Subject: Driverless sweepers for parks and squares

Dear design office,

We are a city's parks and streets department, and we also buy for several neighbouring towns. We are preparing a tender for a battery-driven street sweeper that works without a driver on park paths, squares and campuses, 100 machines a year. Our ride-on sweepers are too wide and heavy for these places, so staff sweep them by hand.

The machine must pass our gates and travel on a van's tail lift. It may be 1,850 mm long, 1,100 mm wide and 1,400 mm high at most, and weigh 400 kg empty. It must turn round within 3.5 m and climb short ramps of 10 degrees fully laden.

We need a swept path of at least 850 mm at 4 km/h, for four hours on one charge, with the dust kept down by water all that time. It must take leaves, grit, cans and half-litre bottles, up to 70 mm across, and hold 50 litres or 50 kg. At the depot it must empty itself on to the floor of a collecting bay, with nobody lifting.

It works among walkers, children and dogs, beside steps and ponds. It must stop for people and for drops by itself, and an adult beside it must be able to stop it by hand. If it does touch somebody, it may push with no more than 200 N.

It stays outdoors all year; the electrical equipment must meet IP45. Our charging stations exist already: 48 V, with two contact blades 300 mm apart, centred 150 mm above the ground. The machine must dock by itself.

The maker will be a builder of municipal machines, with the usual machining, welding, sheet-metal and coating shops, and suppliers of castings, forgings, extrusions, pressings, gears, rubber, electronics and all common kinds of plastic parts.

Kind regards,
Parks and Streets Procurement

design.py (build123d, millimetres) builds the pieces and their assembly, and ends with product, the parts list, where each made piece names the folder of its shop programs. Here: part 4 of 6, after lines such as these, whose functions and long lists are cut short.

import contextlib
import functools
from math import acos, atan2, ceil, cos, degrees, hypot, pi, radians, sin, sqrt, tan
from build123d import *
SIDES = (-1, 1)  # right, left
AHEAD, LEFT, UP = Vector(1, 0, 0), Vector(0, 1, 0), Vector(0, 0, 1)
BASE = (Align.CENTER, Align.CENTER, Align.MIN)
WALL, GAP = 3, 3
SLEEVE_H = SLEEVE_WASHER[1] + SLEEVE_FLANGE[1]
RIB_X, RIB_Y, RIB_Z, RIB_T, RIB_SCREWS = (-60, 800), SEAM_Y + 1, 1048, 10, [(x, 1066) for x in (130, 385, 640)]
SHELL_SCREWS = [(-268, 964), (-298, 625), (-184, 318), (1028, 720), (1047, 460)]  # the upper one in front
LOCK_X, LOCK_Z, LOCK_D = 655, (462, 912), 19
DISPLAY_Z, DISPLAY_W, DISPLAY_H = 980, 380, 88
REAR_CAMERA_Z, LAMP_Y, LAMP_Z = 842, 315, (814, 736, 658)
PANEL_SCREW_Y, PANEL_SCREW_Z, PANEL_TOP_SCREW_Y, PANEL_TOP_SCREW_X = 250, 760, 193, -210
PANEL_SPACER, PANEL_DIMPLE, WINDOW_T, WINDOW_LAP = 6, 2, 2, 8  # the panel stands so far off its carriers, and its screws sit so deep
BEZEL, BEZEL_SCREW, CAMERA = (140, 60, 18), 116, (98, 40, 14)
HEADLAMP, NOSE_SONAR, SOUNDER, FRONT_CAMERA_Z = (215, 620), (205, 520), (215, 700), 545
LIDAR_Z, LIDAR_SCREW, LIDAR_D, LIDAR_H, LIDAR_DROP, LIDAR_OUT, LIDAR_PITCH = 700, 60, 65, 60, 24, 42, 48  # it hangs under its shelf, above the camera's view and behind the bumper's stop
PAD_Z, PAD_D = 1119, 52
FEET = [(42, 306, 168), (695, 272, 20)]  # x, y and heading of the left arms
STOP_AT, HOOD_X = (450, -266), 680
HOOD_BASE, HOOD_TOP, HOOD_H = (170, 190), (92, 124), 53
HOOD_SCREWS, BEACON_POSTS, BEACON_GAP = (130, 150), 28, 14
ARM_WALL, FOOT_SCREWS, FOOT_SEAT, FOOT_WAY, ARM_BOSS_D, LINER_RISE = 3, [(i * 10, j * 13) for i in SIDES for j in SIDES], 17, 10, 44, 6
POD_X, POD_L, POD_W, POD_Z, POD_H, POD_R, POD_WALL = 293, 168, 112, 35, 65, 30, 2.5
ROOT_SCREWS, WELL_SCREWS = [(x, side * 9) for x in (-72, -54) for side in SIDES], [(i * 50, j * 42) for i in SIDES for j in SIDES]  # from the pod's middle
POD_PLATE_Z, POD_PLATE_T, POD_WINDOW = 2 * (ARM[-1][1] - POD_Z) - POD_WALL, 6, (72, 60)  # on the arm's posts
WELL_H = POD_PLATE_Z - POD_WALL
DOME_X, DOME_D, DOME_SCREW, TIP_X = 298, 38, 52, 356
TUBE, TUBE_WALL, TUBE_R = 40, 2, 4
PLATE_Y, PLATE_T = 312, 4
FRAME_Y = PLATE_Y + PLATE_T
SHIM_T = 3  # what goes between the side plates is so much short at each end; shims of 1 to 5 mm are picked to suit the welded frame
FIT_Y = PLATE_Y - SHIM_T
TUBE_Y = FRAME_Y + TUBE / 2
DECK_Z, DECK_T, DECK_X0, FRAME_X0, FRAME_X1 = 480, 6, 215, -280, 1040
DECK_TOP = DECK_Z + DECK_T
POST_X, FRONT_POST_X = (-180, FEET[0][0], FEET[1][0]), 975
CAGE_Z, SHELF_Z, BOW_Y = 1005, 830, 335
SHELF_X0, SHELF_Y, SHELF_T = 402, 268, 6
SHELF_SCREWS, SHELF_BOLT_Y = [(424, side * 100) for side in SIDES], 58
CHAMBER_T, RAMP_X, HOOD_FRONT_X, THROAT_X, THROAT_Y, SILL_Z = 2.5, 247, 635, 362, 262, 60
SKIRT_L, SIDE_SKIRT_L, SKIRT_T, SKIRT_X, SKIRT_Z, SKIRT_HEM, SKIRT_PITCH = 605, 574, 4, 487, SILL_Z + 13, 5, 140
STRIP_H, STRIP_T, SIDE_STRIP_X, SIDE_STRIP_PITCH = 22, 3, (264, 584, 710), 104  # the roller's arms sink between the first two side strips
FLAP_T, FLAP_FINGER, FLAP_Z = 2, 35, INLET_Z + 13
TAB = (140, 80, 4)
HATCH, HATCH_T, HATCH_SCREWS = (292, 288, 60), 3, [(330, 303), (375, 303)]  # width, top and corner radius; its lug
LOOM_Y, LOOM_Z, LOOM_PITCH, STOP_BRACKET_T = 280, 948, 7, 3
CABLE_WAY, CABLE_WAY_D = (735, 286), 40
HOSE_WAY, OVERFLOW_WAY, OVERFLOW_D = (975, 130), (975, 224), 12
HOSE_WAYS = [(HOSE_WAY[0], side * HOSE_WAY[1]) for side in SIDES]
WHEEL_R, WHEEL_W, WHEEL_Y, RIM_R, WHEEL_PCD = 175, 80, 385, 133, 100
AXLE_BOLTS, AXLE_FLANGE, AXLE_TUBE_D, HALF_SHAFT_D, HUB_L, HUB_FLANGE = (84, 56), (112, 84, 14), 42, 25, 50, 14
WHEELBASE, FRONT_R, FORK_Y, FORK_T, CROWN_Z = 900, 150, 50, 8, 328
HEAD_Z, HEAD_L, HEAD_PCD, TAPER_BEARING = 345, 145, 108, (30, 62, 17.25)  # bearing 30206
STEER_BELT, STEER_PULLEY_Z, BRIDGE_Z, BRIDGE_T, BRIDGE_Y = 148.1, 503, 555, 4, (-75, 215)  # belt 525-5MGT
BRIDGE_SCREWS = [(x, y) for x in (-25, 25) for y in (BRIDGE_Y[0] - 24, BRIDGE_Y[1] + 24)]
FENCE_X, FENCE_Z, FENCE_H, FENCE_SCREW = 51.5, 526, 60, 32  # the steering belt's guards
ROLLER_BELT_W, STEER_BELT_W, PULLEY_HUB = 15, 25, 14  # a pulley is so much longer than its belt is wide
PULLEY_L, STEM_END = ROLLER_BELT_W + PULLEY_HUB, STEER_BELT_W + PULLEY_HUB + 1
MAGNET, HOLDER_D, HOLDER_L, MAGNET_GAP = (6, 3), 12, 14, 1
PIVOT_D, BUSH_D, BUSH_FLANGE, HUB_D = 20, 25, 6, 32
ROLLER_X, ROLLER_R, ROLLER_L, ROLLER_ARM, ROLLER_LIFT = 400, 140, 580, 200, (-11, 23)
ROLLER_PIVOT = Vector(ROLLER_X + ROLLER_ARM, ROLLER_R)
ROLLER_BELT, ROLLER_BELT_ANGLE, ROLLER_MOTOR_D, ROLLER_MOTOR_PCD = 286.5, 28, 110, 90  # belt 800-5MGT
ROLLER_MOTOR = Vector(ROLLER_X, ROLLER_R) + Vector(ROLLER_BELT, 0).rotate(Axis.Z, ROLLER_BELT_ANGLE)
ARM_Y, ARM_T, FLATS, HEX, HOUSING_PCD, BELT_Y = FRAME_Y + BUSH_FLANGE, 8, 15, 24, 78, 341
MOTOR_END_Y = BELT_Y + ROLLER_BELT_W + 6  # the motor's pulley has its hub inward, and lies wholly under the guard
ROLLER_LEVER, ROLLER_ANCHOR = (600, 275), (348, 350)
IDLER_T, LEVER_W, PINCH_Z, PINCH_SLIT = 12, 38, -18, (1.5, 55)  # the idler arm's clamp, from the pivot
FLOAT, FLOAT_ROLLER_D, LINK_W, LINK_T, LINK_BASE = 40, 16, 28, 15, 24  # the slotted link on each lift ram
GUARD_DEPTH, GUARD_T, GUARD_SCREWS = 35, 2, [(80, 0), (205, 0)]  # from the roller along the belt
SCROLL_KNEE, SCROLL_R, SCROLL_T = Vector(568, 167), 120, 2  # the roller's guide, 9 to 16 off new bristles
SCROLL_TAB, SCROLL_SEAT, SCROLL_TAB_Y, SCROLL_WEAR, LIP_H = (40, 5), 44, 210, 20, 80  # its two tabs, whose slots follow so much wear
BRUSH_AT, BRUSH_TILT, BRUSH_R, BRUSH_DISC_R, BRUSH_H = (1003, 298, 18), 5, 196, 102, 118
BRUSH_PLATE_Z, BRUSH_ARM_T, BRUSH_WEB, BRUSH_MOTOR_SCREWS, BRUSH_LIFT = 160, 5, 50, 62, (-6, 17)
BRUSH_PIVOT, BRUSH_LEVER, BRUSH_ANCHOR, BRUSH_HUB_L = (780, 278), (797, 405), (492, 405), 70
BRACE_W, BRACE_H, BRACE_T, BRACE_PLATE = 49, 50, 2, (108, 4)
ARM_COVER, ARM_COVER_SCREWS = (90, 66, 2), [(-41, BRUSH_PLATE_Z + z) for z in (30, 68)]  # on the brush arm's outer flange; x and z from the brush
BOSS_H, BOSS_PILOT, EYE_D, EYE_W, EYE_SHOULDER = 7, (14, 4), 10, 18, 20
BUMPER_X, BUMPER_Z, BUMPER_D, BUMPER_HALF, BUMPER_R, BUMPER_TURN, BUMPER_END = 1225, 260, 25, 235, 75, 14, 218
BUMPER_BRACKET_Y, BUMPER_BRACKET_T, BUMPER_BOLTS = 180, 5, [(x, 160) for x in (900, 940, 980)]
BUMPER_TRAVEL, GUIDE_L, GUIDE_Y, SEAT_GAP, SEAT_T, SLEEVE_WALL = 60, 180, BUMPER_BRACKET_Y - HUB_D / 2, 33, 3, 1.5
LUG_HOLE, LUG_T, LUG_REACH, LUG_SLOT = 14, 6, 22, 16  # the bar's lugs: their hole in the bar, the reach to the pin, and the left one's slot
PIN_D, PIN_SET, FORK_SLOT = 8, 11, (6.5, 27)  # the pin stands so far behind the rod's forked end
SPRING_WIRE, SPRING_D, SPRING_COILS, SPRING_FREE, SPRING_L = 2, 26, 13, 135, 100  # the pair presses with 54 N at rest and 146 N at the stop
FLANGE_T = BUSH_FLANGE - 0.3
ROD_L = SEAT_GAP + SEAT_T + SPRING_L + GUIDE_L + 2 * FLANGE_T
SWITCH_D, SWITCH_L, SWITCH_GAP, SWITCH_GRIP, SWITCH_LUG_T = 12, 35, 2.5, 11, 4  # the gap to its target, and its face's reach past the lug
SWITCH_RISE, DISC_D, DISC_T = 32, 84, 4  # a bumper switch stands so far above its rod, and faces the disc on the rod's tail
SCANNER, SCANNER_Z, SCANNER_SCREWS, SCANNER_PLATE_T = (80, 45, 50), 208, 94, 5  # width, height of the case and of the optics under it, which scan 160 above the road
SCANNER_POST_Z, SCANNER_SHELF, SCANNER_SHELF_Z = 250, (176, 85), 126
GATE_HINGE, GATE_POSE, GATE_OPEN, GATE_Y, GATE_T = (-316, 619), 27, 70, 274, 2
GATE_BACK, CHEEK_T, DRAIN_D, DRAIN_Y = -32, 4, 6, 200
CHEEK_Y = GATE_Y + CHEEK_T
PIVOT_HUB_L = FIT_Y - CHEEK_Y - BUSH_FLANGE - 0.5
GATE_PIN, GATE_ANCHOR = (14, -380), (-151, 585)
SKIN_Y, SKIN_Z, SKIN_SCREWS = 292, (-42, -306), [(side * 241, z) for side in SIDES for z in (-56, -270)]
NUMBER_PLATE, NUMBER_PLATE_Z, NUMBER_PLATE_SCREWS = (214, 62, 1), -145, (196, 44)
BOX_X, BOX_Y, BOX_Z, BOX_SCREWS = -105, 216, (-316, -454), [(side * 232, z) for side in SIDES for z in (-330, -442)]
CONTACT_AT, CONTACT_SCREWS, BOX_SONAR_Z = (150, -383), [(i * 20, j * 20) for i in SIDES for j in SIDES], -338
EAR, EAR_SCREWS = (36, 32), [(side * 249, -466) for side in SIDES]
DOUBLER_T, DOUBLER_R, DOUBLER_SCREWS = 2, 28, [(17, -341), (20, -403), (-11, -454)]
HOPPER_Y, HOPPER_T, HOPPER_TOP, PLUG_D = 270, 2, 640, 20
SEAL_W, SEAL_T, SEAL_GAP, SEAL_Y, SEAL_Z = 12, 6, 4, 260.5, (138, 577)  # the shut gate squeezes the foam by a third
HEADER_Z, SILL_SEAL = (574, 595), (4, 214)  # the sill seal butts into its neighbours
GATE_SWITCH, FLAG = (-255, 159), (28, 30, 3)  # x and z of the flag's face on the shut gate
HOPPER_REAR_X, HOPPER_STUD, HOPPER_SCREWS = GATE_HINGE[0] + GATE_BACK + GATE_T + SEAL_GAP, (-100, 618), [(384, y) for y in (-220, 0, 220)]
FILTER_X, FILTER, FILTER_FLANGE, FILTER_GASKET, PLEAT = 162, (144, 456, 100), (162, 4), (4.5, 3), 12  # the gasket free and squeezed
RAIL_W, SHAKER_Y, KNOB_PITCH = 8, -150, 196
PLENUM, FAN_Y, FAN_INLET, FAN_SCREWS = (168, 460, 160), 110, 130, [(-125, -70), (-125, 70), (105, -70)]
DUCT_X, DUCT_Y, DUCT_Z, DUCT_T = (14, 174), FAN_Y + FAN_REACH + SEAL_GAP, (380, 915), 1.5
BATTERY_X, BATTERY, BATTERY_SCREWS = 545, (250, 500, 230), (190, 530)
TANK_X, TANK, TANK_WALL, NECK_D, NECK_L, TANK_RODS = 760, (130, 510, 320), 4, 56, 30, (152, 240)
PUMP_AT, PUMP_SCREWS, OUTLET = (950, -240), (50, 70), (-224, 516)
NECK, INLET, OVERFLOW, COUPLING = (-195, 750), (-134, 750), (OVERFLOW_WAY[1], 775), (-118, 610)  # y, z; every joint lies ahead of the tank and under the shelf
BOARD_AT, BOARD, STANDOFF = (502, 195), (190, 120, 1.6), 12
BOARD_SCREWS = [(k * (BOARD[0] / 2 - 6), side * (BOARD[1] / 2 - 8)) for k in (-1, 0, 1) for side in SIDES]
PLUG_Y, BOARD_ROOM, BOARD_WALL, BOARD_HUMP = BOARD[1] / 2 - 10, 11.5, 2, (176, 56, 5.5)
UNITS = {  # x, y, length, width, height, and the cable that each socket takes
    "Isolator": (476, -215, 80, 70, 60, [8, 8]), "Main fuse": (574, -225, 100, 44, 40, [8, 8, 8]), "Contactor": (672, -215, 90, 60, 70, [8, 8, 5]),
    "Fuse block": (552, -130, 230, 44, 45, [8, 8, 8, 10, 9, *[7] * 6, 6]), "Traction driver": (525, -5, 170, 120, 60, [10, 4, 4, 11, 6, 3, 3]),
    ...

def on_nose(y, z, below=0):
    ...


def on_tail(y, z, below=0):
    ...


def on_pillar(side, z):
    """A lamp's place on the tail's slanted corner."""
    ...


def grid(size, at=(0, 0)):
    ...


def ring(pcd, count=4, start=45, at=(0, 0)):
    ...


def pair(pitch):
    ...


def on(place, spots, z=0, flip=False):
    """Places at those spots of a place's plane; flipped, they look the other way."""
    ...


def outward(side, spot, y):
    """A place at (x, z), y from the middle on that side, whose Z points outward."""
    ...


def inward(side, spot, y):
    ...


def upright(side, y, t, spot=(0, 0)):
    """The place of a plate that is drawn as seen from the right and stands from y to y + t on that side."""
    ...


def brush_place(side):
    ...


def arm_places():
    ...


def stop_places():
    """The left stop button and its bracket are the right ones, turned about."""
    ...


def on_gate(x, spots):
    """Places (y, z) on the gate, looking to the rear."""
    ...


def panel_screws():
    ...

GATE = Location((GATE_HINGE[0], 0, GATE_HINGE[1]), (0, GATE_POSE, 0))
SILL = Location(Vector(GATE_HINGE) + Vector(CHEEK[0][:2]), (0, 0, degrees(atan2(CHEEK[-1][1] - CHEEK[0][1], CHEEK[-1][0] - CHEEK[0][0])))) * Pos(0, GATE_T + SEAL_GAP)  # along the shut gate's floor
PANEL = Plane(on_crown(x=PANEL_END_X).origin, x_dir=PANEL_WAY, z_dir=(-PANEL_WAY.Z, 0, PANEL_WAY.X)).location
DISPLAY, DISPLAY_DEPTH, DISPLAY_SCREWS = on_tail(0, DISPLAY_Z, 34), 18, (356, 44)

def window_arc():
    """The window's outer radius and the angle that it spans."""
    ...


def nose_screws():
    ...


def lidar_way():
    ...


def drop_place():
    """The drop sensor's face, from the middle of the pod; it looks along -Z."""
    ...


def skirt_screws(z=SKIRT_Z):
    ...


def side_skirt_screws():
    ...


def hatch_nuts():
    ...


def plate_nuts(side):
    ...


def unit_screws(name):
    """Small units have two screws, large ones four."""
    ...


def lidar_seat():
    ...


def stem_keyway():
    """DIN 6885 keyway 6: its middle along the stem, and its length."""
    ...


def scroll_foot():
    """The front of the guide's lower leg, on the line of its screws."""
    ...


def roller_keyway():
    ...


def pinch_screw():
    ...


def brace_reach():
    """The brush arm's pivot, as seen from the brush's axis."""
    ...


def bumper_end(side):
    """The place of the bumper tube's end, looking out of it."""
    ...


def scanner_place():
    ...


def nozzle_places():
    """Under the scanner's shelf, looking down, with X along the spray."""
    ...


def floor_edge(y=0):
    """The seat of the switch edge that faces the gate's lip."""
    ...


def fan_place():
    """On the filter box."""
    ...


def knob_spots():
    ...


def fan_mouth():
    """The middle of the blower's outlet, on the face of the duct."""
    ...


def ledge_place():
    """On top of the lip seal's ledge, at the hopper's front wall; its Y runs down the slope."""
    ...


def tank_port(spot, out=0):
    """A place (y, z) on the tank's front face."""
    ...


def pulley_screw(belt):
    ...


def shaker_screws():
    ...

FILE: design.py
def make_door_key():
    with BuildPart() as key:
        with Locations((0, 0, -10)):
            Box(7, 2, 26, align=BASE)
        with BuildSketch(Plane.XZ):
            with Locations((0, 27)):
                RectangleRounded(20, 26, 7)
        extrude(amount=2.5, both=True)
    return key.part


# ---------------------------------------------------------------- Assembly: each copy's place, body, joins and way in, in the order of work

PLACES, BODIES, JOINS, STEPS = {}, {"frame": []}, [], [[]]
JOINTS, LOOPS, COUPLES, DRIVES, STOPS, SPRINGS = [], [], [], [], [], []
HAND = {-1: "right", 1: "left"}
WEB_Y = BRUSH_AT[1] - BRUSH_WEB - BRUSH_ARM_T


def away(place, travel=1):
    return Plane(place).z_dir * travel


def step(names, way):
    """One step of the order; the way leads from the place outward, in one straight move or several."""
    if isinstance(way, list):
        STEPS[-1].append({"put": names, "path": [list(move) for move in way]})
    else:
        STEPS[-1].append({"put": names, **({"from": list(way.normalized()), "travel": round(way.length)} if way is not None else {})})


def copy_of(piece, place, body="frame"):
    PLACES.setdefault(piece, []).append(place)
    BODIES.setdefault(body, []).append(f"{piece}-{len(PLACES[piece])}")
    return BODIES[body][-1]


def put(piece, places, way=None, body="frame", **joins):
    names = [copy_of(piece, place, body) for place in (places if isinstance(places, list) else [places])]
    JOINS.extend([name, other, kind] for kind, others in joins.items() for other in others for name in names)
    step(names, way)
    return names[0]


def put_unit(way, *parts):
    """The parts (piece, place, body) of one bought unit."""
    names = [copy_of(*part) for part in parts]
    step(names, way)
    return names


def fasten(piece, places, body="frame", travel=40, **joins):
    return put(piece, places, away(places[0], travel), body, **joins)


@contextlib.contextmanager
def bench(name, way):
    """What is put together inside is built aside, and then goes in as one."""
    STEPS.append([])
    yield
    steps = STEPS.pop()
    STEPS[-1].append({"group": name, "steps": steps})
    step(["@" + name], way)


def clinch(d, places, sheet, body="frame"):
    fasten(f"Clinch nut M{d}", places, body, press=[sheet])


def put_sheet(piece, place, way, d, nuts, **joins):
    """A sheet too thin for a thread: its nuts are pressed in before it goes on."""
    with bench(f"{piece.lower()} {len(PLACES.get(piece, [])) + 1}", way):
        name = put(piece, place, **joins)
        clinch(d, nuts, name)
    return name


def behind(places, depth):
    return [place * Location((0, 0, -depth), (180, 0, 0)) for place in places]


def shimmed(side, spot, way):
    """A screw through a side plate and a shim, into the end of a rod or stud."""
    put("Shim washer", outward(side, spot, FIT_Y), way)
    fasten("Cap screw M8x20", [outward(side, spot, FRAME_Y)])


def hinge(name, on_body, at, axis, **more):
    JOINTS.append({"name": name, "type": "hinge", "on": on_body, "moves": name, "at": list(at.position), "axis": list(axis), **more})


def drive(joint, by, rated, peak, speed, brake=False):
    DRIVES.append({"joint": joint, "by": by, "rated": rated, "peak": peak, "speed": speed, "brake": brake})


def slide(name, on_body, at, axis, **more):
    JOINTS.append({"name": name, "type": "slide", "on": on_body, "moves": name, "at": list(at), "axis": list(axis), **more})


def ram_line(name, anchor, pin):
    """A linear actuator's joints between two shoulder screws, whose shoulders stand on those places; gives its ends and its heading."""
    start, end = (place.position + away(place, EYE_SHOULDER / 2) for place in (anchor, pin))
    along = (end - start).normalized()
    hinge(f"{name} ram", "frame", Pos(start), LEFT)
    slide(f"{name} rod", f"{name} ram", end, along)
    return start, end, along


def gate_ram(name, anchor, pin, way):
    start, end, along = ram_line(name, anchor, pin)
    over = along.cross(LEFT)
    parts = put_unit(way, ("Gate ram", Plane(start, along, over).location, f"{name} ram"), ("Gate rod", Plane(end, -along, over).location, f"{name} rod"))
    fasten("Shoulder screw", [anchor])
    fasten("Shoulder screw", [pin], "gate")
    LOOPS.append({"between": [f"{name} rod", "gate"], "at": list(end), "axis": list(LEFT)})
    return parts


def lift_ram(name, anchor, pin, body, pulls, way):
    """It pushes or pulls its arm up by the end of the link's slot, along which the arm is free to rise further."""
    start, end, along = ram_line(name, anchor, pin)
    slot, rod, rider = end - along * (FLOAT * pulls), f"{name} rod", f"{name} float"
    with bench(f"{name} actuator", way):
        parts = put_unit(None, ("Lift ram", Plane(start, along, along.cross(LEFT)).location, f"{name} ram"), ("Lift rod", Plane(slot - along * LINK_BASE, LEFT, along).location, rod))
        link = put("Float link", Plane(slot, along, LEFT).location, along * 30, rod)
    roller = fasten("Float roller", [pin * Pos(0, 0, 0.1)], rider, 25)
    fasten("Shoulder screw", [anchor])
    fasten("Shoulder screw", [pin], body)
    slide(rider, rod, end, -along if pulls else along, range=[0, FLOAT], holds_by="load")
    STOPS.extend({"joint": rider, "at": at, "between": [roller, link]} for at in (0, FLOAT))
    LOOPS.append({"between": [rider, body], "at": list(end), "axis": list(LEFT)})
    return parts


def weld_frame():
    rail_z, outer, panel_grip = DECK_Z - TUBE / 2, FRAME_Y + TUBE, WALL + PANEL_SPACER + CHAMBER_T
    back = put("Chamber back", Plane.YZ.offset(RAMP_X - CHAMBER_T).location)
    clinch(5, on(Plane.YZ.offset(RAMP_X).location, skirt_screws()), back)
    plates = [put_sheet(f"{HAND[side].capitalize()} side plate", upright(side, PLATE_Y, PLATE_T), LEFT * side * 50, 5, [inward(side, spot, PLATE_Y) for spot in plate_nuts(side)], weld=[back]) for side in SIDES]
    hood = put_sheet("Chamber hood", Location(), UP * 600, 5, on(Plane.YZ.offset(HOOD_FRONT_X).location, skirt_screws(FLAP_Z), flip=True), weld=plates)
    rails = []
    for side, plate in zip(SIDES, plates):
        put("Pivot hub", inward(side, ROLLER_PIVOT, PLATE_Y), LEFT * side * -40, weld=[plate])
        put("Ram boss", inward(side, GATE_ANCHOR, PLATE_Y), LEFT * side * -40, weld=[plate])
        rails.append(put("Main rail", Location(((FRAME_X0 + FRAME_X1) / 2, side * TUBE_Y, rail_z), (0, 0, 90)), LEFT * side * 50, weld=[plate]))
    put("Switch lug", gate_switch() * Pos(0, 0, SWITCH_GRIP), LEFT * -40, weld=plates[1:])
    duct = put("Exhaust duct", Location(), LEFT * -40 + UP * 300, weld=plates[1:])
    put("Duct back", upright(1, PLATE_Y, DUCT_T), LEFT * 30 + UP * 10, weld=[duct, plates[1]])
    put("Anchor boss", outward(-1, ROLLER_ANCHOR, FRAME_Y), LEFT * -50, weld=plates[:1])
    beams = [put("Cross tube", Pos(x, 0, rail_z), UP * 250, weld=rails) for x in (810, FRAME_X1 - TUBE / 2)]
    hanger = put("Scanner post", Location((FRAME_X1 + TUBE / 2, 0, (SCANNER_POST_Z + DECK_Z) / 2), (90, 0, 0)), AHEAD * 40, weld=beams[1:])
    put("Scanner plate", scanner_place(), AHEAD * 40, weld=[hanger])
    deck = put("Deck", Pos(0, 0, DECK_Z), UP * 200, weld=plates + beams + [back, hood])
    for side in SIDES:
        lug = put("Lift lug", upright(side, WEB_Y, ARM_T, BRUSH_ANCHOR), [AHEAD * 80, UP * -45, AHEAD * 600], weld=[deck])
        fasten("Ram boss", [inward(side, BRUSH_ANCHOR, WEB_Y)], weld=[lug])
    tops, fronts = [], []
    for side, rail in zip(SIDES, rails):
        y = side * TUBE_Y
        posts = [put(piece, Plane((x, y, (DECK_Z + CAGE_Z) / 2), AHEAD * -side, LEFT * side).location, UP * 200, weld=[rail]) for piece, x in zip(("Cage post", "Hinge post", "Cage post"), POST_X)]
        fronts.append(put("Front post", Location((FRONT_POST_X, y, (DECK_Z + SHELF_Z) / 2), (90, 0, 0)), UP * 200, weld=[rail]))
        tops.append(put("Top rail", Location(((POST_X[0] + POST_X[2]) / 2, y, CAGE_Z + TUBE / 2), (0, 0, 90)), UP * 50, weld=posts))
        for spot, turn, carrier in zip(SHELL_SCREWS, (0, 0, 90, 180, 180), (posts[0], posts[0], rail, fronts[-1], rail)):
            put_sheet("Cover tab", upright(side, outer, TAB[2], spot) * Rot(0, 0, turn), LEFT * side * 30, 5, [inward(side, spot, outer)], weld=[carrier])
        put("Rib tab", [upright(side, RIB_Y - TAB[2], TAB[2], spot) for spot in RIB_SCREWS], UP * 30, weld=tops[-1:])
        for x, post in zip(POST_X, posts):
            put("Loom bar", Location((x, side * FRAME_Y, LOOM_Z - 9), (0, 0, 90 + 90 * side)), LEFT * side * -30, weld=[post])
        for z, carrier in zip(LOCK_Z, (rail, posts[2])):
            put("Lock keeper", outward(side, (LOCK_X, z), outer), LEFT * side * 30, weld=[carrier])
        put_sheet(f"{HAND[side].capitalize()} lamp bracket", Location(), AHEAD * -150, 5, behind([on_tail(side * PANEL_SCREW_Y, PANEL_SCREW_Z)], panel_grip), weld=posts[:1])
    beam = put("Shelf beam", Pos(FRONT_POST_X, 0, SHELF_Z - TUBE / 2), UP * 300, weld=fronts)
    put_sheet("Nose bracket", Location(), AHEAD * 200, 5, behind(nose_screws(), WALL + 3), weld=[deck, beam])
    put_sheet("Bulkhead", Location(), UP * 600, 5, on(Location(), SHELF_SCREWS, SHELF_Z - CHAMBER_T, flip=True), weld=[deck])
    for top, place in zip(tops, stop_places()):
        put("Stop bracket", place * Pos(0, 0, -WALL), UP * 40, weld=[top])
    beam = put("Cross tube", Pos(POST_X[0], 0, CAGE_Z + TUBE / 2), UP * 60, weld=tops)
    put_sheet("Display carrier", Location(), UP * 150, 5, behind(panel_screws()[2:], panel_grip), weld=[beam])
    for k, (x, _, _) in enumerate(FEET):
        bow = put("Roof bow", Pos(x, 0, CAGE_Z + 1.5 * TUBE), UP * 60, weld=tops)
        put("Arm boss", [arm * Pos(0, 0, -WALL) for arm in arm_places()[2 * k:2 * k + 2]], UP * 40, weld=[bow])


def pulley(kind, belt, place, body, travel=50):
    name = put(f"{kind} pulley", place, away(place, travel), body)
    fasten("Set screw M5x10", [place * Location(pulley_screw(belt), (0, -90, 0))], body, 12)
    return name


def bearing(place, way, inner, outer):
    return put_unit(way, ("Bearing inner ring", place, inner), ("Bearing outer ring", place, outer))


def fit_steering():
    at = lambda z, flip=0: Location((WHEELBASE, 0, z), (flip, 0, 0))
    head = put("Steering head", at(HEAD_Z), UP * -450)
    fasten("Cap screw M8x16", on(at(DECK_TOP), ring(HEAD_PCD)))
    for z, flip, way in ((HEAD_Z + 7, 0, -UP), (HEAD_Z + HEAD_L, 180, UP)):
        put_unit(way * 40, ("Taper cone", at(z, flip), "steering"), ("Taper cup", at(z, flip)))
    put("Stem seal", at(HEAD_Z), UP * -30, press=[head])
    axle = (WHEELBASE, FRONT_R)
    with bench("fork", UP * -500):
        crown = put("Fork crown", at(CROWN_Z), None, "steering")
        stem = put("Steering stem", at(CROWN_Z), UP * 20, "steering", weld=[crown])
        put("Fork leg", [upright(side, FORK_Y, FORK_T, axle) for side in SIDES], UP * -30, "steering", weld=[crown])
        holder = put("Magnet holder", at(STEER_PULLEY_Z + STEM_END), UP * 10, "steering", glue=[stem])
        put("Encoder magnet", at(STEER_PULLEY_Z + STEM_END + HOLDER_L - MAGNET[1]), UP * 10, "steering", glue=[holder])
        with bench("front wheel", UP * -200):
            put_unit(None, ("Front rim", outward(1, axle, 0), "front wheel"), ("Front tyre", outward(1, axle, 0), "front wheel"))
            for side in SIDES:
                bearing(inward(side, axle, WHEEL_W / 2), LEFT * side * 30, "steering", "front wheel")
            put("Front axle", outward(1, axle, 0), LEFT * 110, "steering")
            for side in SIDES:
                put("Axle spacer", outward(side, axle, WHEEL_W / 2), LEFT * side * 20, "steering")
        for side in SIDES:
            fasten("Bolt M10x25", [outward(side, axle, FORK_Y + FORK_T)], "steering")
    put("Locknut", at(HEAD_Z + HEAD_L), UP * 70, "steering")
    put("Key", at(CROWN_Z + stem_keyway()[0]), AHEAD * 30, "steering")
    large = pulley("Stem", STEER_BELT_W, at(STEER_PULLEY_Z), "steering", 60)
    face = Location((WHEELBASE, STEER_BELT, BRIDGE_Z + BRIDGE_T), (180, 0, 0))
    with bench("steering drive", UP * 70):
        put("Steering bridge", at(DECK_TOP))
        servo = put_unit(UP * 60, ("Steering servo", face), ("Steering servo shaft", face, "steering servo"))
        fasten("Cap screw M6x12", on(face, ring(70), BRIDGE_T))
        small = pulley("Servo", STEER_BELT_W, Pos(WHEELBASE, STEER_BELT, STEER_PULLEY_Z), "steering servo", -60)
        belt = put("Steering belt", at(STEER_PULLEY_Z + 3) * Rot(0, 0, 90), [LEFT * 35, UP * -60])
        put("Steering encoder", at(BRIDGE_Z + BRIDGE_T), UP * 20)
        fasten("Cap screw M4x8", on(at(BRIDGE_Z + BRIDGE_T), pair(46), 3))
    fasten("Cap screw M6x10", on(at(DECK_TOP), BRIDGE_SCREWS, BRIDGE_T))
    hinge("steering", "frame", at(HEAD_Z + HEAD_L / 2), UP, range=[-60, 60])
    hinge("steering servo", "frame", face, UP)
    hinge("front wheel", "steering", outward(1, axle, 0), LEFT)
    COUPLES.append({"follows": "steering servo", "drive": "steering", "between": [small, large], "belt": belt})
    drive("steering", servo, 40, 60, 45, brake=True)  # 150 W, 0.48 N m, through 50:1 and 2:1; the driver holds the peak to what the belt bears

def fit_rear_axle():
    axle = (0, WHEEL_R)
    case, *shafts = put_unit(UP * -300, ("Transaxle", outward(-1, axle, 0)), *[("Half shaft", outward(side, axle, WHEEL_Y), f"{HAND[side]} wheel") for side in SIDES])
    for side, shaft in zip(SIDES, shafts):
        body, face = f"{HAND[side]} wheel", outward(side, axle, WHEEL_Y)
        put("Axle shim", upright(side, FIT_Y, SHIM_T, axle), [UP * 90, AHEAD * -400])
        fasten("Bolt M10x20", [outward(side, spot, FRAME_Y) for spot in grid(AXLE_BOLTS, axle)])
        with bench(f"{HAND[side]} hub", away(face, 60)):
            hub = put("Wheel hub", face, None, body)
            fasten("Bolt M10x35", on(face, ring(WHEEL_PCD), -HUB_FLANGE, flip=True), body)  # the wheel's studs, locked in from behind
        put("Hub washer", face, away(face, 20), body)
        fasten("Bolt M10x25", [face * Pos(0, 0, 6)], body)
        put_unit(away(face, 90), ("Rear rim", face, body), ("Rear tyre", face, body))
        fasten("Nut M10", on(face, ring(WHEEL_PCD), 4), body)
        put("Hub cap", face, away(face, 50), body, press=[hub])
        hinge(body, "frame", outward(side, axle, PLATE_Y), LEFT)
        drive(body, [case, shaft], 39, 90, 455, brake=True)


def fit_roller():
    middle, lift = (ROLLER_X, ROLLER_R), "roller lift"
    for k, side in enumerate(SIDES, 1):
        put("Pivot bush", outward(side, ROLLER_PIVOT, FRAME_Y), LEFT * side * 40, press=[f"Pivot hub-{k}"])
    with bench("roller", [Vector(3, 0, -35), Vector(8, 0, -30), Vector(10, 0, -30), UP * -250]):
        core = outward(1, middle, 0) * Rot(0, 0, 30)
        put("Roller brush", core, None, "roller")
        put("Roller shaft", outward(1, middle, 0), LEFT * 700, "roller")
        fasten("Set screw M5x10", [core * Location((-22, 0, -ROLLER_L / 2 - 10), (0, -90, 0))], "roller", 12)
    with bench("hatch", LEFT * -120):
        hatch = put("Roller hatch", upright(-1, PLATE_Y, PLATE_T))
        put("Hatch lug", upright(-1, FRAME_Y, HATCH_T), LEFT * -20, weld=[hatch])
        clinch(5, [inward(-1, spot, PLATE_Y) for spot in hatch_nuts()], hatch)
    fasten("Button screw M5x10", [outward(-1, spot, FRAME_Y + HATCH_T) for spot in HATCH_SCREWS])
    face = outward(1, ROLLER_MOTOR, ARM_Y)
    for side, piece, t, travel in ((1, "Drive arm", ARM_T, 780), (-1, "Idler arm", IDLER_T, 150)):
        with bench(piece.lower(), LEFT * side * travel):
            arm = put(piece, upright(side, ARM_Y, t, ROLLER_PIVOT), None, lift)
            if side > 0:
                shaft = put("Cross shaft", outward(1, ROLLER_PIVOT, 0), LEFT * -30, lift, weld=[arm])
            else:
                put("Ram boss", outward(side, ROLLER_LEVER, ARM_Y + t), LEFT * -20, lift, weld=[arm])
            seat = outward(side, middle, ARM_Y + t - ARM_T)
            put("Bearing housing", seat, away(seat, 30), lift)
            fasten(f"Countersunk screw M6x{t + 8}", on(outward(side, middle, ARM_Y + 0.1), ring(HOUSING_PCD, 3, 0), flip=True), lift)
            bearing(seat, away(seat, -30), "roller", lift)
            if side > 0:
                motor = put_unit(LEFT * -80, ("Roller motor", face, lift), ("Roller motor shaft", face, "roller motor"))
                fasten("Cap screw M8x20", on(face, ring(ROLLER_MOTOR_PCD), ARM_T), lift)
    fasten("Cap screw M6x25", [PLACES["Idler arm"][0] * pinch_screw()], lift)
    JOINS.append([arm, shaft, "clamp"])
    foot, seats = scroll_foot(), [Pos(ROLLER_PIVOT.X, side * SCROLL_TAB_Y, ROLLER_PIVOT.Y - FLATS / 2) for side in SIDES]
    with bench("roller guide", [Vector(4, 0, -36), AHEAD * 12, UP * -250]):
        guide = put("Roller guide", Location(), None, lift)
        put("Guide tab", seats, AHEAD * 30, lift, weld=[guide])
        clinch(5, on(foot.location, skirt_screws(0), -SCROLL_T, flip=True), guide, lift)
        fasten("Guide lip", [foot.location], lift, 20)
        fasten("Clamp strip", [foot.offset(FLAP_T).location], lift, 20)
        fasten("Button screw M5x10", on(foot.location, skirt_screws(0), FLAP_T + STRIP_T), lift, 20)
    fasten("Washer M6", behind(seats, SCROLL_TAB[1]), lift)
    fasten("Button screw M6x16", behind(seats, SCROLL_TAB[1] + 1.6), lift)
    put("Key", outward(1, middle, roller_keyway()[0]), [AHEAD * 10, LEFT * 100], "roller")
    along = lambda y: outward(1, middle, y) * Rot(0, 0, -ROLLER_BELT_ANGLE)
    small = pulley("Small", ROLLER_BELT_W, outward(1, ROLLER_MOTOR, MOTOR_END_Y) * Rot(180, 0, 0), "roller motor", -50)
    belt = put("Roller belt", along(BELT_Y + 3), [Plane(along(0)).x_dir * 60, LEFT * 100], lift)
    large = pulley("Large", ROLLER_BELT_W, outward(1, middle, BELT_Y), "roller")
    fasten("Guard spacer", on(along(ARM_Y + ARM_T), GUARD_SCREWS), lift)
    put("Belt guard", along(ARM_Y + ARM_T), LEFT * 80, lift)
    fasten("Button screw M6x45", on(along(ARM_Y + ARM_T), GUARD_SCREWS, GUARD_DEPTH + GUARD_T), lift, 60)
    lifter = lift_ram("roller", *[outward(-1, spot, ARM_Y + IDLER_T + BOSS_H) for spot in (ROLLER_ANCHOR, ROLLER_LEVER)], lift, False, LEFT * -120)
    hinge(lift, "frame", outward(1, ROLLER_PIVOT, 0), LEFT, range=list(ROLLER_LIFT), after={"roller float": 0})
    hinge("roller", lift, outward(1, middle, 0), -LEFT)
    hinge("roller motor", lift, face, -LEFT)
    COUPLES.append({"follows": "roller motor", "drive": "roller", "between": [small, large], "belt": belt})
    drive("roller", motor, 14.5, 24, 3000)  # 800 W, 2.55 N m, through 3:1 and 2:1; the driver holds the peak to what the belt bears
    drive(lift, lifter, 94, 120, 6, brake=True)
    for side in SIDES:
        put("Side skirt", upright(side, FRAME_Y, SKIRT_T, (SKIRT_X, SKIRT_Z)), UP * -120)
        put("Side strip", [outward(side, (x, SKIRT_Z), FRAME_Y + SKIRT_T) for x in SIDE_STRIP_X], UP * -120)
        fasten("Button screw M5x16", [outward(side, spot, FRAME_Y + SKIRT_T + STRIP_T) for spot in side_skirt_screws()], travel=20)
    front, back = Plane((HOOD_FRONT_X + CHAMBER_T, 0, FLAP_Z), LEFT, AHEAD), Plane((RAMP_X - CHAMBER_T, 0, SKIRT_Z), -LEFT, -AHEAD)
    for piece, t, wall, screw in (("Front flap", FLAP_T, front, 10), ("Skirt", SKIRT_T, back, 12)):
        put(piece, wall.location, UP * -130)
        put("Clamp strip", wall.offset(t).location, UP * -130)
        fasten(f"Button screw M5x{screw}", on(wall.location, skirt_screws(0), t + STRIP_T), travel=20)


def fit_brushes():
    hub_y = FIT_Y - BUSH_FLANGE - BRUSH_HUB_L
    with bench("brush arms", [UP * -30, AHEAD * 100, UP * -400]):
        put("Pivot rod", outward(1, BRUSH_PIVOT, 0))
        for side in SIDES:
            lift, collar = f"{HAND[side]} brush lift", inward(side, BRUSH_PIVOT, hub_y - BUSH_FLANGE)
            put("Shaft collar", collar, LEFT * side * 110)
            fasten("Set screw M5x10", [collar * Location((20, 0, 6), (0, 90, 0))], travel=12)
            with bench(f"{HAND[side]} brush arm", LEFT * side * 100):
                arm = put(f"{HAND[side].capitalize()} brush arm", brush_place(side), None, lift)
                hub = put("Brush hub", outward(side, BRUSH_PIVOT, hub_y), LEFT * side * 40, lift, weld=[arm])
                fasten("Ram boss", [inward(side, BRUSH_LEVER, WEB_Y)], lift, weld=[arm])
                back = Plane((-50, side * BRUSH_ARM_T / 2, BRUSH_PLATE_Z + BRACE_PLATE[0] / 2), -LEFT, -AHEAD)
                plate = put("Brace plate", brush_place(side) * back.location, LEFT * side * 120, lift, weld=[arm])
                put("Arm brace", brush_place(side) * inward(side, brace_reach(), BRACE_W - BRUSH_WEB), LEFT * side * 120, lift, weld=[arm, hub, plate])
                for seat in (inward(side, BRUSH_PIVOT, hub_y), outward(side, BRUSH_PIVOT, hub_y + BRUSH_HUB_L)):
                    put("Pivot bush", seat, away(seat, 30), lift, press=[hub])
    for side in SIDES:
        lift, brush, place = f"{HAND[side]} brush lift", f"{HAND[side]} brush", brush_place(side)
        shimmed(side, BRUSH_PIVOT, AHEAD * 60)
        face = place * Pos(0, 0, BRUSH_PLATE_Z + BRUSH_ARM_T)
        motor = put_unit([away(face, 50), AHEAD * 200], ("Brush motor", face * Rot(0, 0, 90 + 90 * side), lift), ("Brush motor shaft", face * Rot(180, 0, 0), brush))
        fasten("Cap screw M6x16", on(face, grid((BRUSH_MOTOR_SCREWS, BRUSH_MOTOR_SCREWS - 10)), -BRUSH_ARM_T, flip=True), lift)
        put("Brush arm cover", place * upright(side, BRUSH_WEB + BRUSH_ARM_T, ARM_COVER[2]), LEFT * side * 30, lift)
        fasten("Button screw M5x10", [place * outward(side, spot, BRUSH_WEB + BRUSH_ARM_T + ARM_COVER[2]) for spot in ARM_COVER_SCREWS], lift)
        put_unit(away(place, -200), ("Brush disc", place * Pos(0, 0, BRUSH_H), brush), ("Brush bristles", place, brush))
        fasten("Wide washer", on(place, [(0, 0)], BRUSH_H, flip=True), brush)
        fasten("Cap screw M8x20", on(place, [(0, 0)], BRUSH_H - 5, flip=True), brush)
        lifter = lift_ram(brush, inward(side, BRUSH_ANCHOR, WEB_Y - BOSS_H), inward(side, BRUSH_LEVER, WEB_Y - BOSS_H), lift, True, [LEFT * side * -100, AHEAD * 60, UP * -40])
        hinge(lift, "frame", outward(side, BRUSH_PIVOT, WEB_Y), -LEFT, range=list(BRUSH_LIFT), after={f"{brush} float": 0})
        hinge(brush, lift, face, away(face, -side))
        drive(brush, motor, 6.5, 13, 600)  # 90 W, 0.29 N m, through 30:1
        drive(lift, lifter, 94, 120, 6, brake=True)


def gate_switch():
    """Its face, inside the left side plate; it looks to the rear, at the shut gate's flag."""
    return Plane((GATE_SWITCH[0] + SWITCH_GAP, PLATE_Y - HUB_D / 2, GATE_SWITCH[1]), -UP, AHEAD).location


def fit_switch(piece, face):
    fasten(piece, [face], travel=-50)
    fasten("Switch nut", [face * Pos(0, 0, SWITCH_GRIP + SWITCH_LUG_T)], travel=25)
    fasten("Switch nut", behind([face], -SWITCH_GRIP), travel=25)


def fit_bumper():
    """The bar hangs by a pin and a slot on two sprung rods, each free in its own guide. As the disc on either rod leaves its switch, the safety relay drops the drives."""
    place = Pos(BUMPER_X, 0, BUMPER_Z)
    pins = [place * Pos(-BUMPER_D / 2 - LUG_REACH, side * GUIDE_Y) for side in SIDES]
    spring, mouth = SEAT_GAP + SEAT_T, ROD_L - FLANGE_T - GUIDE_L
    put("Scanner", scanner_place(), AHEAD * 250)
    fasten("Button screw M5x10", on(scanner_place(), pair(SCANNER_SCREWS), 4), travel=90)
    fasten("Nozzle", nozzle_places())
    fasten("Nut M10", behind(nozzle_places(), SCANNER_PLATE_T), travel=30)
    for side, pin in zip(SIDES, pins):
        body = f"{HAND[side]} bumper rod"
        along = lambda depth: pin * Location((PIN_SET - depth, 0, 0), (0, -90, 0))
        switch = Plane(along(ROD_L - SWITCH_GAP).position + UP * SWITCH_RISE, UP * -side, AHEAD).location
        with bench(f"{HAND[side]} bumper guide", [UP * -45, AHEAD * 420]):
            bracket = put(f"{HAND[side].capitalize()} bumper bracket", Location())
            guide = put("Bumper guide", along(mouth), LEFT * side * -40, weld=[bracket])
            put("Switch lug", switch * Pos(0, 0, SWITCH_GRIP), LEFT * side * -40, weld=[bracket])
            front, rear = (fasten("Pivot bush", [seat], travel=80, press=[guide]) for seat in (along(mouth) * Rot(180, 0, 0), along(mouth + GUIDE_L)))
            fit_switch("Bumper switch", switch)
        fasten("Cap screw M6x12", on(Location(), [(x, side * y) for x, y in BUMPER_BOLTS], DECK_Z - BUMPER_BRACKET_T, flip=True), travel=110)
        with bench(body, AHEAD * 380):
            rod = put("Bumper rod", along(0), None, body)
            seat = fasten("Spring seat", [along(SEAT_GAP)], body, -50, weld=[rod])
            sleeve = fasten("Stop sleeve", [along(spring)], body, 350, weld=[seat])
            coil = fasten("Bumper spring", [along(spring)], travel=350)
        disc = put("Switch disc", along(ROD_L), [AHEAD * -60, UP * -300], body)
        put("Bolt M8x20", along(ROD_L + DISC_T), [AHEAD * -40, UP * -300], body)
        SPRINGS.append({"copy": coil, "from": [body, list(along(spring).position)], "to": ["frame", list(along(spring + SPRING_L).position)]})
        slide(body, "frame", along(mouth).position, -AHEAD, range=[0, BUMPER_TRAVEL])
        STOPS.extend([{"joint": body, "at": 0, "between": [disc, rear]}, {"joint": body, "at": BUMPER_TRAVEL, "between": [sleeve, front]}])
    with bench("bumper", AHEAD * 100):
        bar = put("Bumper tube", place, None, "bumper")
        for piece, pin in zip(("Bumper eye", "Slotted eye"), pins):
            put(piece, pin, AHEAD * -20, "bumper", weld=[bar])
        for side in SIDES:
            fasten("Bumper tip", [place * bumper_end(side).location], "bumper", 30, glue=[bar])
    for k, (side, pin) in enumerate(zip(SIDES, pins), 1):
        fasten("Bumper pin", [pin], f"{HAND[side]} bumper rod", press=[f"Bumper rod-{k}"])
    hinge("bumper", "right bumper rod", pins[0], UP)
    LOOPS.append({"between": ["bumper", "left bumper rod"], "type": "slot", "at": list(pins[1].position), "axis": list(UP), "along": list(LEFT)})


def fit_hopper():
    lid_top = Pos(FILTER_X, 0, HOPPER_TOP + HOPPER_T)
    top = lid_top * fan_place()
    mouth, far = (lid_top * Plane(LEFT * side * (PLENUM[1] / 2 - HOPPER_T), AHEAD * -side, LEFT * side).location for side in SIDES)
    fit_switch("Gate switch", gate_switch())
    for side in SIDES:
        name = f"{HAND[side]} gate"
        GATE_RAMS.append(gate_ram(name, inward(side, GATE_ANCHOR, PLATE_Y - BOSS_H), GATE * outward(side, GATE_PIN, CHEEK_Y + BOSS_H), [LEFT * side * -40, AHEAD * -400]))
        GATE_PINS.append(STEPS[-1].pop())  # the rod's screw goes in once the gate hangs
    with bench("hopper", AHEAD * -900):
        floor = put("Hopper floor", Location())
        walls = [put(f"{HAND[side].capitalize()} hopper side", upright(side, HOPPER_Y - HOPPER_T, HOPPER_T), LEFT * side * 30, weld=[floor]) for side in SIDES]
        header = put("Hopper header", Location(), UP * 80, weld=walls)
        ledge = put("Seal ledge", ledge_place(), AHEAD * -40, weld=walls + [floor])
        baffle = put("Filter baffle", Location(), UP * 100, weld=walls)
        lid = put("Hopper lid", Location(), UP * 170, weld=walls + [header, baffle])
        with bench("filter housing", UP * 30):  # clinch nuts in stainless sheet, here and in the gate, are of the hardened kind
            box = put("Filter box", lid_top, weld=[lid])
            clinch(5, on(top, FAN_SCREWS, -HOPPER_T, flip=True), box)
            x, z = PLENUM[0] / 2 - HOPPER_T - RAIL_W / 2, FILTER_GASKET[1] + FILTER_FLANGE[1]
            put("Filter rail", [lid_top * Plane((way * x, 0, z), LEFT, AHEAD).location for way in SIDES], UP * -30, weld=[box])
            fasten("Filter box end", [far], weld=[box, lid])
            put_sheet("Filter frame", mouth, LEFT * -30, 6, on(mouth, knob_spots(), flip=True), weld=[box, lid])
        for side, wall in zip(SIDES, walls):
            put("Hopper stud", outward(side, HOPPER_STUD, HOPPER_Y), LEFT * side * 30, weld=[wall])
        for side, wall in zip(SIDES, walls):
            put("Side seal", on_gate(HOPPER_REAR_X, [(side * SEAL_Y, sum(SEAL_Z) / 2)]), AHEAD * -20, glue=[wall])
            fasten("Blanking plug", [inward(side, GATE_ANCHOR, HOPPER_Y)], travel=15)
            fasten("Sill seal", [upright(side, SEAL_Y, 0) * SILL * Location((sum(SILL_SEAL) / 2, 0, 0), (90, 0, 90))], glue=[wall])
        put("Top seal", on_gate(HOPPER_REAR_X, [(0, SEAL_Z[1] + SEAL_W / 2)])[0] * Rot(0, 0, 90), AHEAD * -20, glue=[header])
        put("Floor seal", floor_edge(), UP * -40, glue=[floor])
        fasten("Lip seal", [ledge_place()], travel=20, glue=[ledge])
    fasten("Cap screw M6x10", on(Location(), HOPPER_SCREWS, DECK_TOP + HOPPER_T))
    for side in SIDES:
        shimmed(side, HOPPER_STUD, UP * 45)
    put("Small grommet", lid_top * Pos(0, SHAKER_Y - 55, PLENUM[2]), UP * 20)
    put("Duct seal", fan_mouth(), [LEFT * -20, UP * 130], glue=["Exhaust duct-1"])
    fan = put_unit([LEFT * -10, UP * 20, AHEAD * 80, UP * 300], ("Blower", top), ("Impeller", top, "fan"))
    fasten("Button screw M5x10", on(top, FAN_SCREWS, 3), travel=120)
    seat = lid_top * Pos(0, 0, FILTER_GASKET[1])
    with bench("filter", LEFT * -700):
        JOINS.append([*put_unit(None, ("Filter", seat), ("Filter gasket", lid_top)), "glue"])
        put("Shaker", seat * Pos(0, SHAKER_Y, FILTER[2] + 8), UP * 20)
        fasten("Cap screw M4x8", on(seat, shaker_screws(), FILTER[2] + 11))
    face = mouth * Pos(0, 0, HOPPER_T + SEAL_GAP)
    with bench("filter cover", [LEFT * -15, AHEAD * 45, LEFT * -200]):
        cover = put("Filter cover", face)
        put("Cover pad", face * Pos(0, 0, -SEAL_T), LEFT * 20, glue=[cover])
        put("Cover stop", on(face, knob_spots(), -SEAL_GAP), LEFT * 20, glue=[cover])
    put("Star knob", on(face, knob_spots(), HOPPER_T), [LEFT * -30, AHEAD * 45, LEFT * -200])
    hinge("fan", "frame", top * Pos(0, 0, 110), -UP)
    drive("fan", fan, 0.48, 0.9, 18000)  # 150 W, direct


def fit_gate():
    back, outer = GATE_BACK + GATE_T, CHEEK_Y
    rear = lambda x, spots: [GATE * place for place in on_gate(x, spots)]
    out = away(rear(0, [(0, 0)])[0])
    with bench("gate", AHEAD * -400):
        pan = put("Gate pan", GATE, None, "gate")
        hubs, cheeks = [], []
        for side in SIDES:
            cheek = put("Gate cheek", GATE * upright(side, GATE_Y, CHEEK_T), LEFT * side * 20, "gate", weld=[pan])
            cheeks.append(cheek)
            hubs.append(put("Pivot hub", GATE * outward(side, (0, 0), outer), LEFT * side * 20, "gate", weld=[cheek]))
            put("Ram boss", GATE * outward(side, GATE_PIN, outer), LEFT * side * 40, "gate", weld=[cheek])
        x, z, _ = Vector(GATE_SWITCH) - Vector(GATE_HINGE)
        put("Gate flag", rear(x, [(outer + FLAG[0] / 2, z)]), LEFT * 20, "gate", weld=cheeks[1:])
        for side, hub, cheek in zip(SIDES, hubs, cheeks):
            put("Gate edge", GATE * upright(side, GATE_Y, CHEEK_T), out * -150, "gate", glue=[cheek])
            put("Pivot bush", GATE * outward(side, (0, 0), outer + PIVOT_HUB_L), LEFT * side * 30, "gate", press=[hub])
            put("Cheek doubler", GATE * upright(side, outer, DOUBLER_T), LEFT * side * 20, "gate")
            fasten("Button screw M5x6", [GATE * outward(side, spot, outer + DOUBLER_T) for spot in DOUBLER_SCREWS], "gate")
        put("Pivot rod", outward(1, GATE_HINGE, 0), LEFT * 650)
        plate = rear(GATE_BACK - GATE_T, [(0, NUMBER_PLATE_Z)])[0]
        clinch(6, behind(rear(back, SKIN_SCREWS + BOX_SCREWS), 0), pan, "gate")
        clinch(5, behind(rear(back, EAR_SCREWS), 0), pan, "gate")
        clinch(3, on(plate, grid(NUMBER_PLATE_SCREWS), -2 * GATE_T, flip=True), pan, "gate")
        put("Gate skin", GATE, out * 30, "gate")
        put("Number plate", plate, out * 20, "gate")
        fasten("Button screw M3x8", on(plate, grid(NUMBER_PLATE_SCREWS), NUMBER_PLATE[2]), "gate")
        with bench("dock box", out * 40):
            box = put("Dock box", GATE, None, "gate")
            put("Safety sonar", rear(BOX_X + GATE_T, [(0, BOX_SONAR_Z)]), out * -90, "gate", glue=[box])
            for side, z in ((-1, 30), (1, 30), (1, 52)):
                fasten("Oval grommet", [GATE * outward(side, (BOX_X + 34, sum(BOX_Z) / 2 + z), BOX_Y - GATE_T)], "gate")
            for contact in rear(BOX_X + GATE_T, [(side * CONTACT_AT[0], CONTACT_AT[1]) for side in SIDES]):
                put("Charging contact", contact, out * -90, "gate")
                fasten("Button screw M4x10", on(contact, CONTACT_SCREWS, GATE_T), "gate")
        fasten("Button screw M6x10", rear(GATE_BACK - GATE_T, SKIN_SCREWS + BOX_SCREWS), "gate")
        fasten("Button screw M5x6", rear(GATE_BACK - GATE_T, EAR_SCREWS), "gate")
    for side in SIDES:
        shimmed(side, GATE_HINGE, AHEAD * -60)
    STEPS[-1].extend(GATE_PINS)
    hinge("gate", "frame", GATE, LEFT, range=[-GATE_POSE, GATE_OPEN - GATE_POSE])
    drive("gate", GATE_RAMS[0], 134, 200, 5, brake=True)  # both rams push, 1000 N each: 330 N m when shut, 134 wide open


def fit_supply():
    floor = Pos(0, 0, DECK_TOP)
    put("Grommet", [Pos(CABLE_WAY[0], side * CABLE_WAY[1], DECK_Z) for side in SIDES], UP * 30)
    fasten("Hose grommet", on(floor, HOSE_WAYS), travel=15)
    fasten("Overflow grommet", on(floor, [OVERFLOW_WAY]), travel=15)
    for k, arm in enumerate(arm_places(), 1):
        put("Cable liner", arm * Pos(0, 0, LINER_RISE), UP * -90, press=[f"Arm boss-{k}"])
    coupling = on_nose(*COUPLING, WALL)
    fasten("Fill coupling", [coupling])
    fasten("Lock nut", behind([coupling], 3))
    put("Battery", floor * Pos(BATTERY_X, 0), LEFT * -720)
    fasten("Cap screw M6x10", on(floor, grid(BATTERY_SCREWS, (BATTERY_X, 0)), 4))
    put("Pump", floor * Pos(*PUMP_AT), AHEAD * 400)
    fasten("Button screw M5x10", on(floor, grid(PUMP_SCREWS, PUMP_AT), 4))
    place = floor * Pos(TANK_X, 0)
    with bench("tank", [UP * 5, AHEAD * 25, LEFT * -700]):
        tank = put("Water tank", place)
        put("Float valve", place * tank_port(INLET, -TANK_WALL), [AHEAD * -30, LEFT * (NECK[0] - INLET[0]), AHEAD * 140])
        fasten("Valve nut", [place * tank_port(INLET)])
        cap = fasten("Tank cap", [place * tank_port(NECK, NECK_L)], press=[tank])
        fasten("Cap clip", [place * tank_port(NECK, NECK_L - 17)], clamp=[cap])
    for piece, spot in (("Tank fitting", OUTLET), ("Overflow fitting", OVERFLOW)):
        fasten(piece, [place * tank_port(spot)], travel=14, press=[tank])
    for way in SIDES:  # one piece, turned end for end behind the stem
        put("Steering guard", Location((WHEELBASE, sum(BRIDGE_Y) * (way < 0), FENCE_Z), (0, 0, 180 * (way < 0))), UP * 350)
        for side, y in zip(SIDES, BRIDGE_Y):
            fasten("Cap screw M4x8", [outward(side, (WHEELBASE + way * FENCE_SCREW, FENCE_Z), abs(y) + BRIDGE_T + GUARD_T)])
    top = place * Pos(0, 0, TANK[2])
    for side in SIDES:
        rear, front = on(top * Pos(0, side * TANK_RODS[1] / 2), pair(TANK_RODS[0]), 14)
        put("Tie rod", rear, [UP * 12, LEFT * side * 180, AHEAD * -40, LEFT * side * 100])
        put("Tie rod", front, UP * 20)
    put("Tank clamp", on(top, [(0, side * TANK_RODS[1] / 2) for side in SIDES]), UP * 30)
    fasten("Nut M6", on(top, grid(TANK_RODS), 4))
    shelf = Pos(0, 0, SHELF_Z + SHELF_T)
    with bench("electronics", [UP * 40, AHEAD * 850]):
        plate = put("Shelf", Pos(0, 0, SHELF_Z))
        put("Standoff", on(shelf * Pos(*BOARD_AT), BOARD_SCREWS, -SHELF_T), UP * -20, press=[plate])
        put("Control board", Pos(*BOARD_AT, SHELF_Z + STANDOFF), UP * 20)
        put("Board cover", shelf * Pos(*BOARD_AT), UP * 40)
        fasten("Button screw M3x20", on(shelf * Pos(*BOARD_AT), BOARD_SCREWS, STANDOFF - SHELF_T + BOARD[2] + BOARD_ROOM + BOARD_WALL))
        for name, (x, y, *_) in UNITS.items():
            put(name, shelf * Pos(x, y), UP * 100)
            fasten("Cap screw M4x10", on(shelf * Pos(x, y), unit_screws(name), 3))
    fasten("Button screw M5x12", on(shelf, SHELF_SCREWS))
    bolts = [(FRONT_POST_X, side * SHELF_BOLT_Y) for side in SIDES]
    fasten("Bolt M8x60", on(shelf, bolts), travel=70)
    put("Nut M8", on(Location(), bolts, SHELF_Z - TUBE, flip=True), [UP * -30, AHEAD * 32])


def camera(place):
    with bench(f"camera {len(PLACES.get('Camera bezel', [])) + 1}", away(place, 30)):
        bezel = put("Camera bezel", place)
        put("Stereo camera", place, away(place, -20), glue=[bezel])
    fasten("Tapping screw", on(place, pair(BEZEL_SCREW), -WALL, flip=True))


def lamp(colour, place, grip):
    put(f"{colour} lamp", place, away(place, 30))
    put("Lamp nut", on(place, [(0, 0)], -grip, flip=True), [away(place, -30), UP * 20 - LEFT * place.position.Y * 0.4])


def panel_unit(piece, place):
    fasten(piece, [place])
    fasten("Ring nut", behind([place], WALL))


def cover_screws(places):
    for piece, height in (("Cover washer", 0), ("Cover sleeve", 0), ("Button screw M5x12", SLEEVE_H)):
        fasten(piece, [place * Pos(0, 0, height) for place in places])


def fit_roof():
    put("Display", DISPLAY, away(DISPLAY, 100))
    fasten("Button screw M4x10", on(DISPLAY, grid(DISPLAY_SCREWS), -CHAMBER_T, flip=True), travel=20)
    with bench("roof", UP * 100):
        roof = put("Roof", Location())
        hood, buttons = Pos(HOOD_X, 0, PAD_Z), stop_places()
        put("Satellite antenna", hood * Pos(25, 0), UP * 20, glue=[roof])
        with bench("antenna hood", UP * 40):
            put("Antenna hood", hood)
            put("Beacon", hood * Pos(0, 0, HOOD_H + BEACON_GAP), UP * 20)
            fasten("Cap screw M4x25", on(hood, ring(2 * BEACON_POSTS, 3, 60), HOOD_H - WALL, flip=True), travel=80)
        fasten("Tapping screw", on(hood, grid(HOOD_SCREWS), -WALL, flip=True))
        put("Nose seal", Location(), AHEAD * 10 + UP * -20, glue=[roof])
        put("Stop collar", buttons, UP * 20, glue=[roof])
        lap = put("Roof lap", Location(), AHEAD * -60 + UP * -40, glue=[roof])
        for side in SIDES:
            put(f"{HAND[side].capitalize()} pillar", Location(), AHEAD * -200 + UP * 100, glue=[lap])
    put("Stop button", buttons, UP * 60)
    fasten("Stop button nut", behind(buttons, WALL + STOP_BRACKET_T), travel=130)
    for k, arm in enumerate(arm_places(), 1):
        pod = arm * Pos(POD_X, 0, POD_Z)
        fasten("Foot sleeve", on(arm, FOOT_SCREWS, -WALL))
        with bench(f"sensor arm {k}", UP * 120):
            trough = put("Arm trough", arm)
            put("Arm cap", arm, UP * 70, glue=[trough])
            put("Pod plate", pod * Pos(0, 0, POD_PLATE_Z), UP * 20)
            fasten("Cap screw M4x45", on(pod, ROOT_SCREWS, POD_WALL, flip=True), travel=90)
            put("Pod", pod, UP * 60)
            with bench(f"pod lid {k}", UP * -70):
                lid = put("Pod lid", pod)
                dome = arm * Pos(DOME_X, 0, POD_Z + POD_WALL + 12)
                put("Dome camera", dome, UP * 45)
                fasten("Tapping screw", on(dome, [(0, side * DOME_SCREW / 2) for side in SIDES], 3))
                put("Drop sensor", pod * drop_place(), UP * 45, glue=[lid])
            fasten("Long tapping screw", on(pod, WELL_SCREWS, WELL_H, flip=True), travel=90)
        fasten("Cap screw M6x30", on(arm, FOOT_SCREWS, FOOT_SEAT))
    for side in SIDES:
        for colour, z in zip(("Amber", "Red", "White"), LAMP_Z):
            lamp(colour, on_pillar(side, z), WALL + CHAMBER_T)


def fit_ends():
    with bench("display panel", away(PANEL, 300)):
        panel = put("Display panel", PANEL)
        radius = window_arc()[0]
        put("Display window", on_tail(0, DISPLAY_Z, WALL + radius) * Rot(0, -90, 0), away(DISPLAY, -120), glue=[panel])
        for screw in panel_screws():
            put("Panel spacer", screw * Pos(0, 0, -WALL - PANEL_SPACER), away(screw, -30), glue=[panel])
        camera(on_tail(0, REAR_CAMERA_Z))
    for screw in panel_screws():
        fasten("Button screw M5x16", [screw * Pos(0, 0, -PANEL_DIMPLE)])
    with bench("nose", AHEAD * 400):
        nose = put("Nose", Location())
        camera(on_nose(0, FRONT_CAMERA_Z))
        fasten("Nose grommet", [lidar_way()], travel=15)
        for side in SIDES:
            lamp("White", on_nose(side * HEADLAMP[0], HEADLAMP[1]), WALL)
            place = on_nose(side * NOSE_SONAR[0], NOSE_SONAR[1], WALL)
            put("Sonar", place, away(place, -250), glue=[nose])
        panel_unit("Sounder", on_nose(*SOUNDER))
    cover_screws(nose_screws()[:-2])
    shelf = on_nose(0, LIDAR_Z)
    fasten("Foot sleeve", on(shelf, pair(LIDAR_SCREW), -WALL))
    with bench("lidar", away(shelf, 150)):
        put("Lidar shelf", shelf)
        fasten("Lidar", [shelf * lidar_seat()])
        fasten("Button screw M4x10", on(shelf * lidar_seat(), pair(LIDAR_PITCH), -3, flip=True), travel=60)
    fasten("Button screw M5x12", on(shelf, pair(LIDAR_SCREW), 3), travel=100)


def side_cover(side, y):
    return Rot(0, 0, 90 + 90 * side) * outward(-1, (0, 0), y)
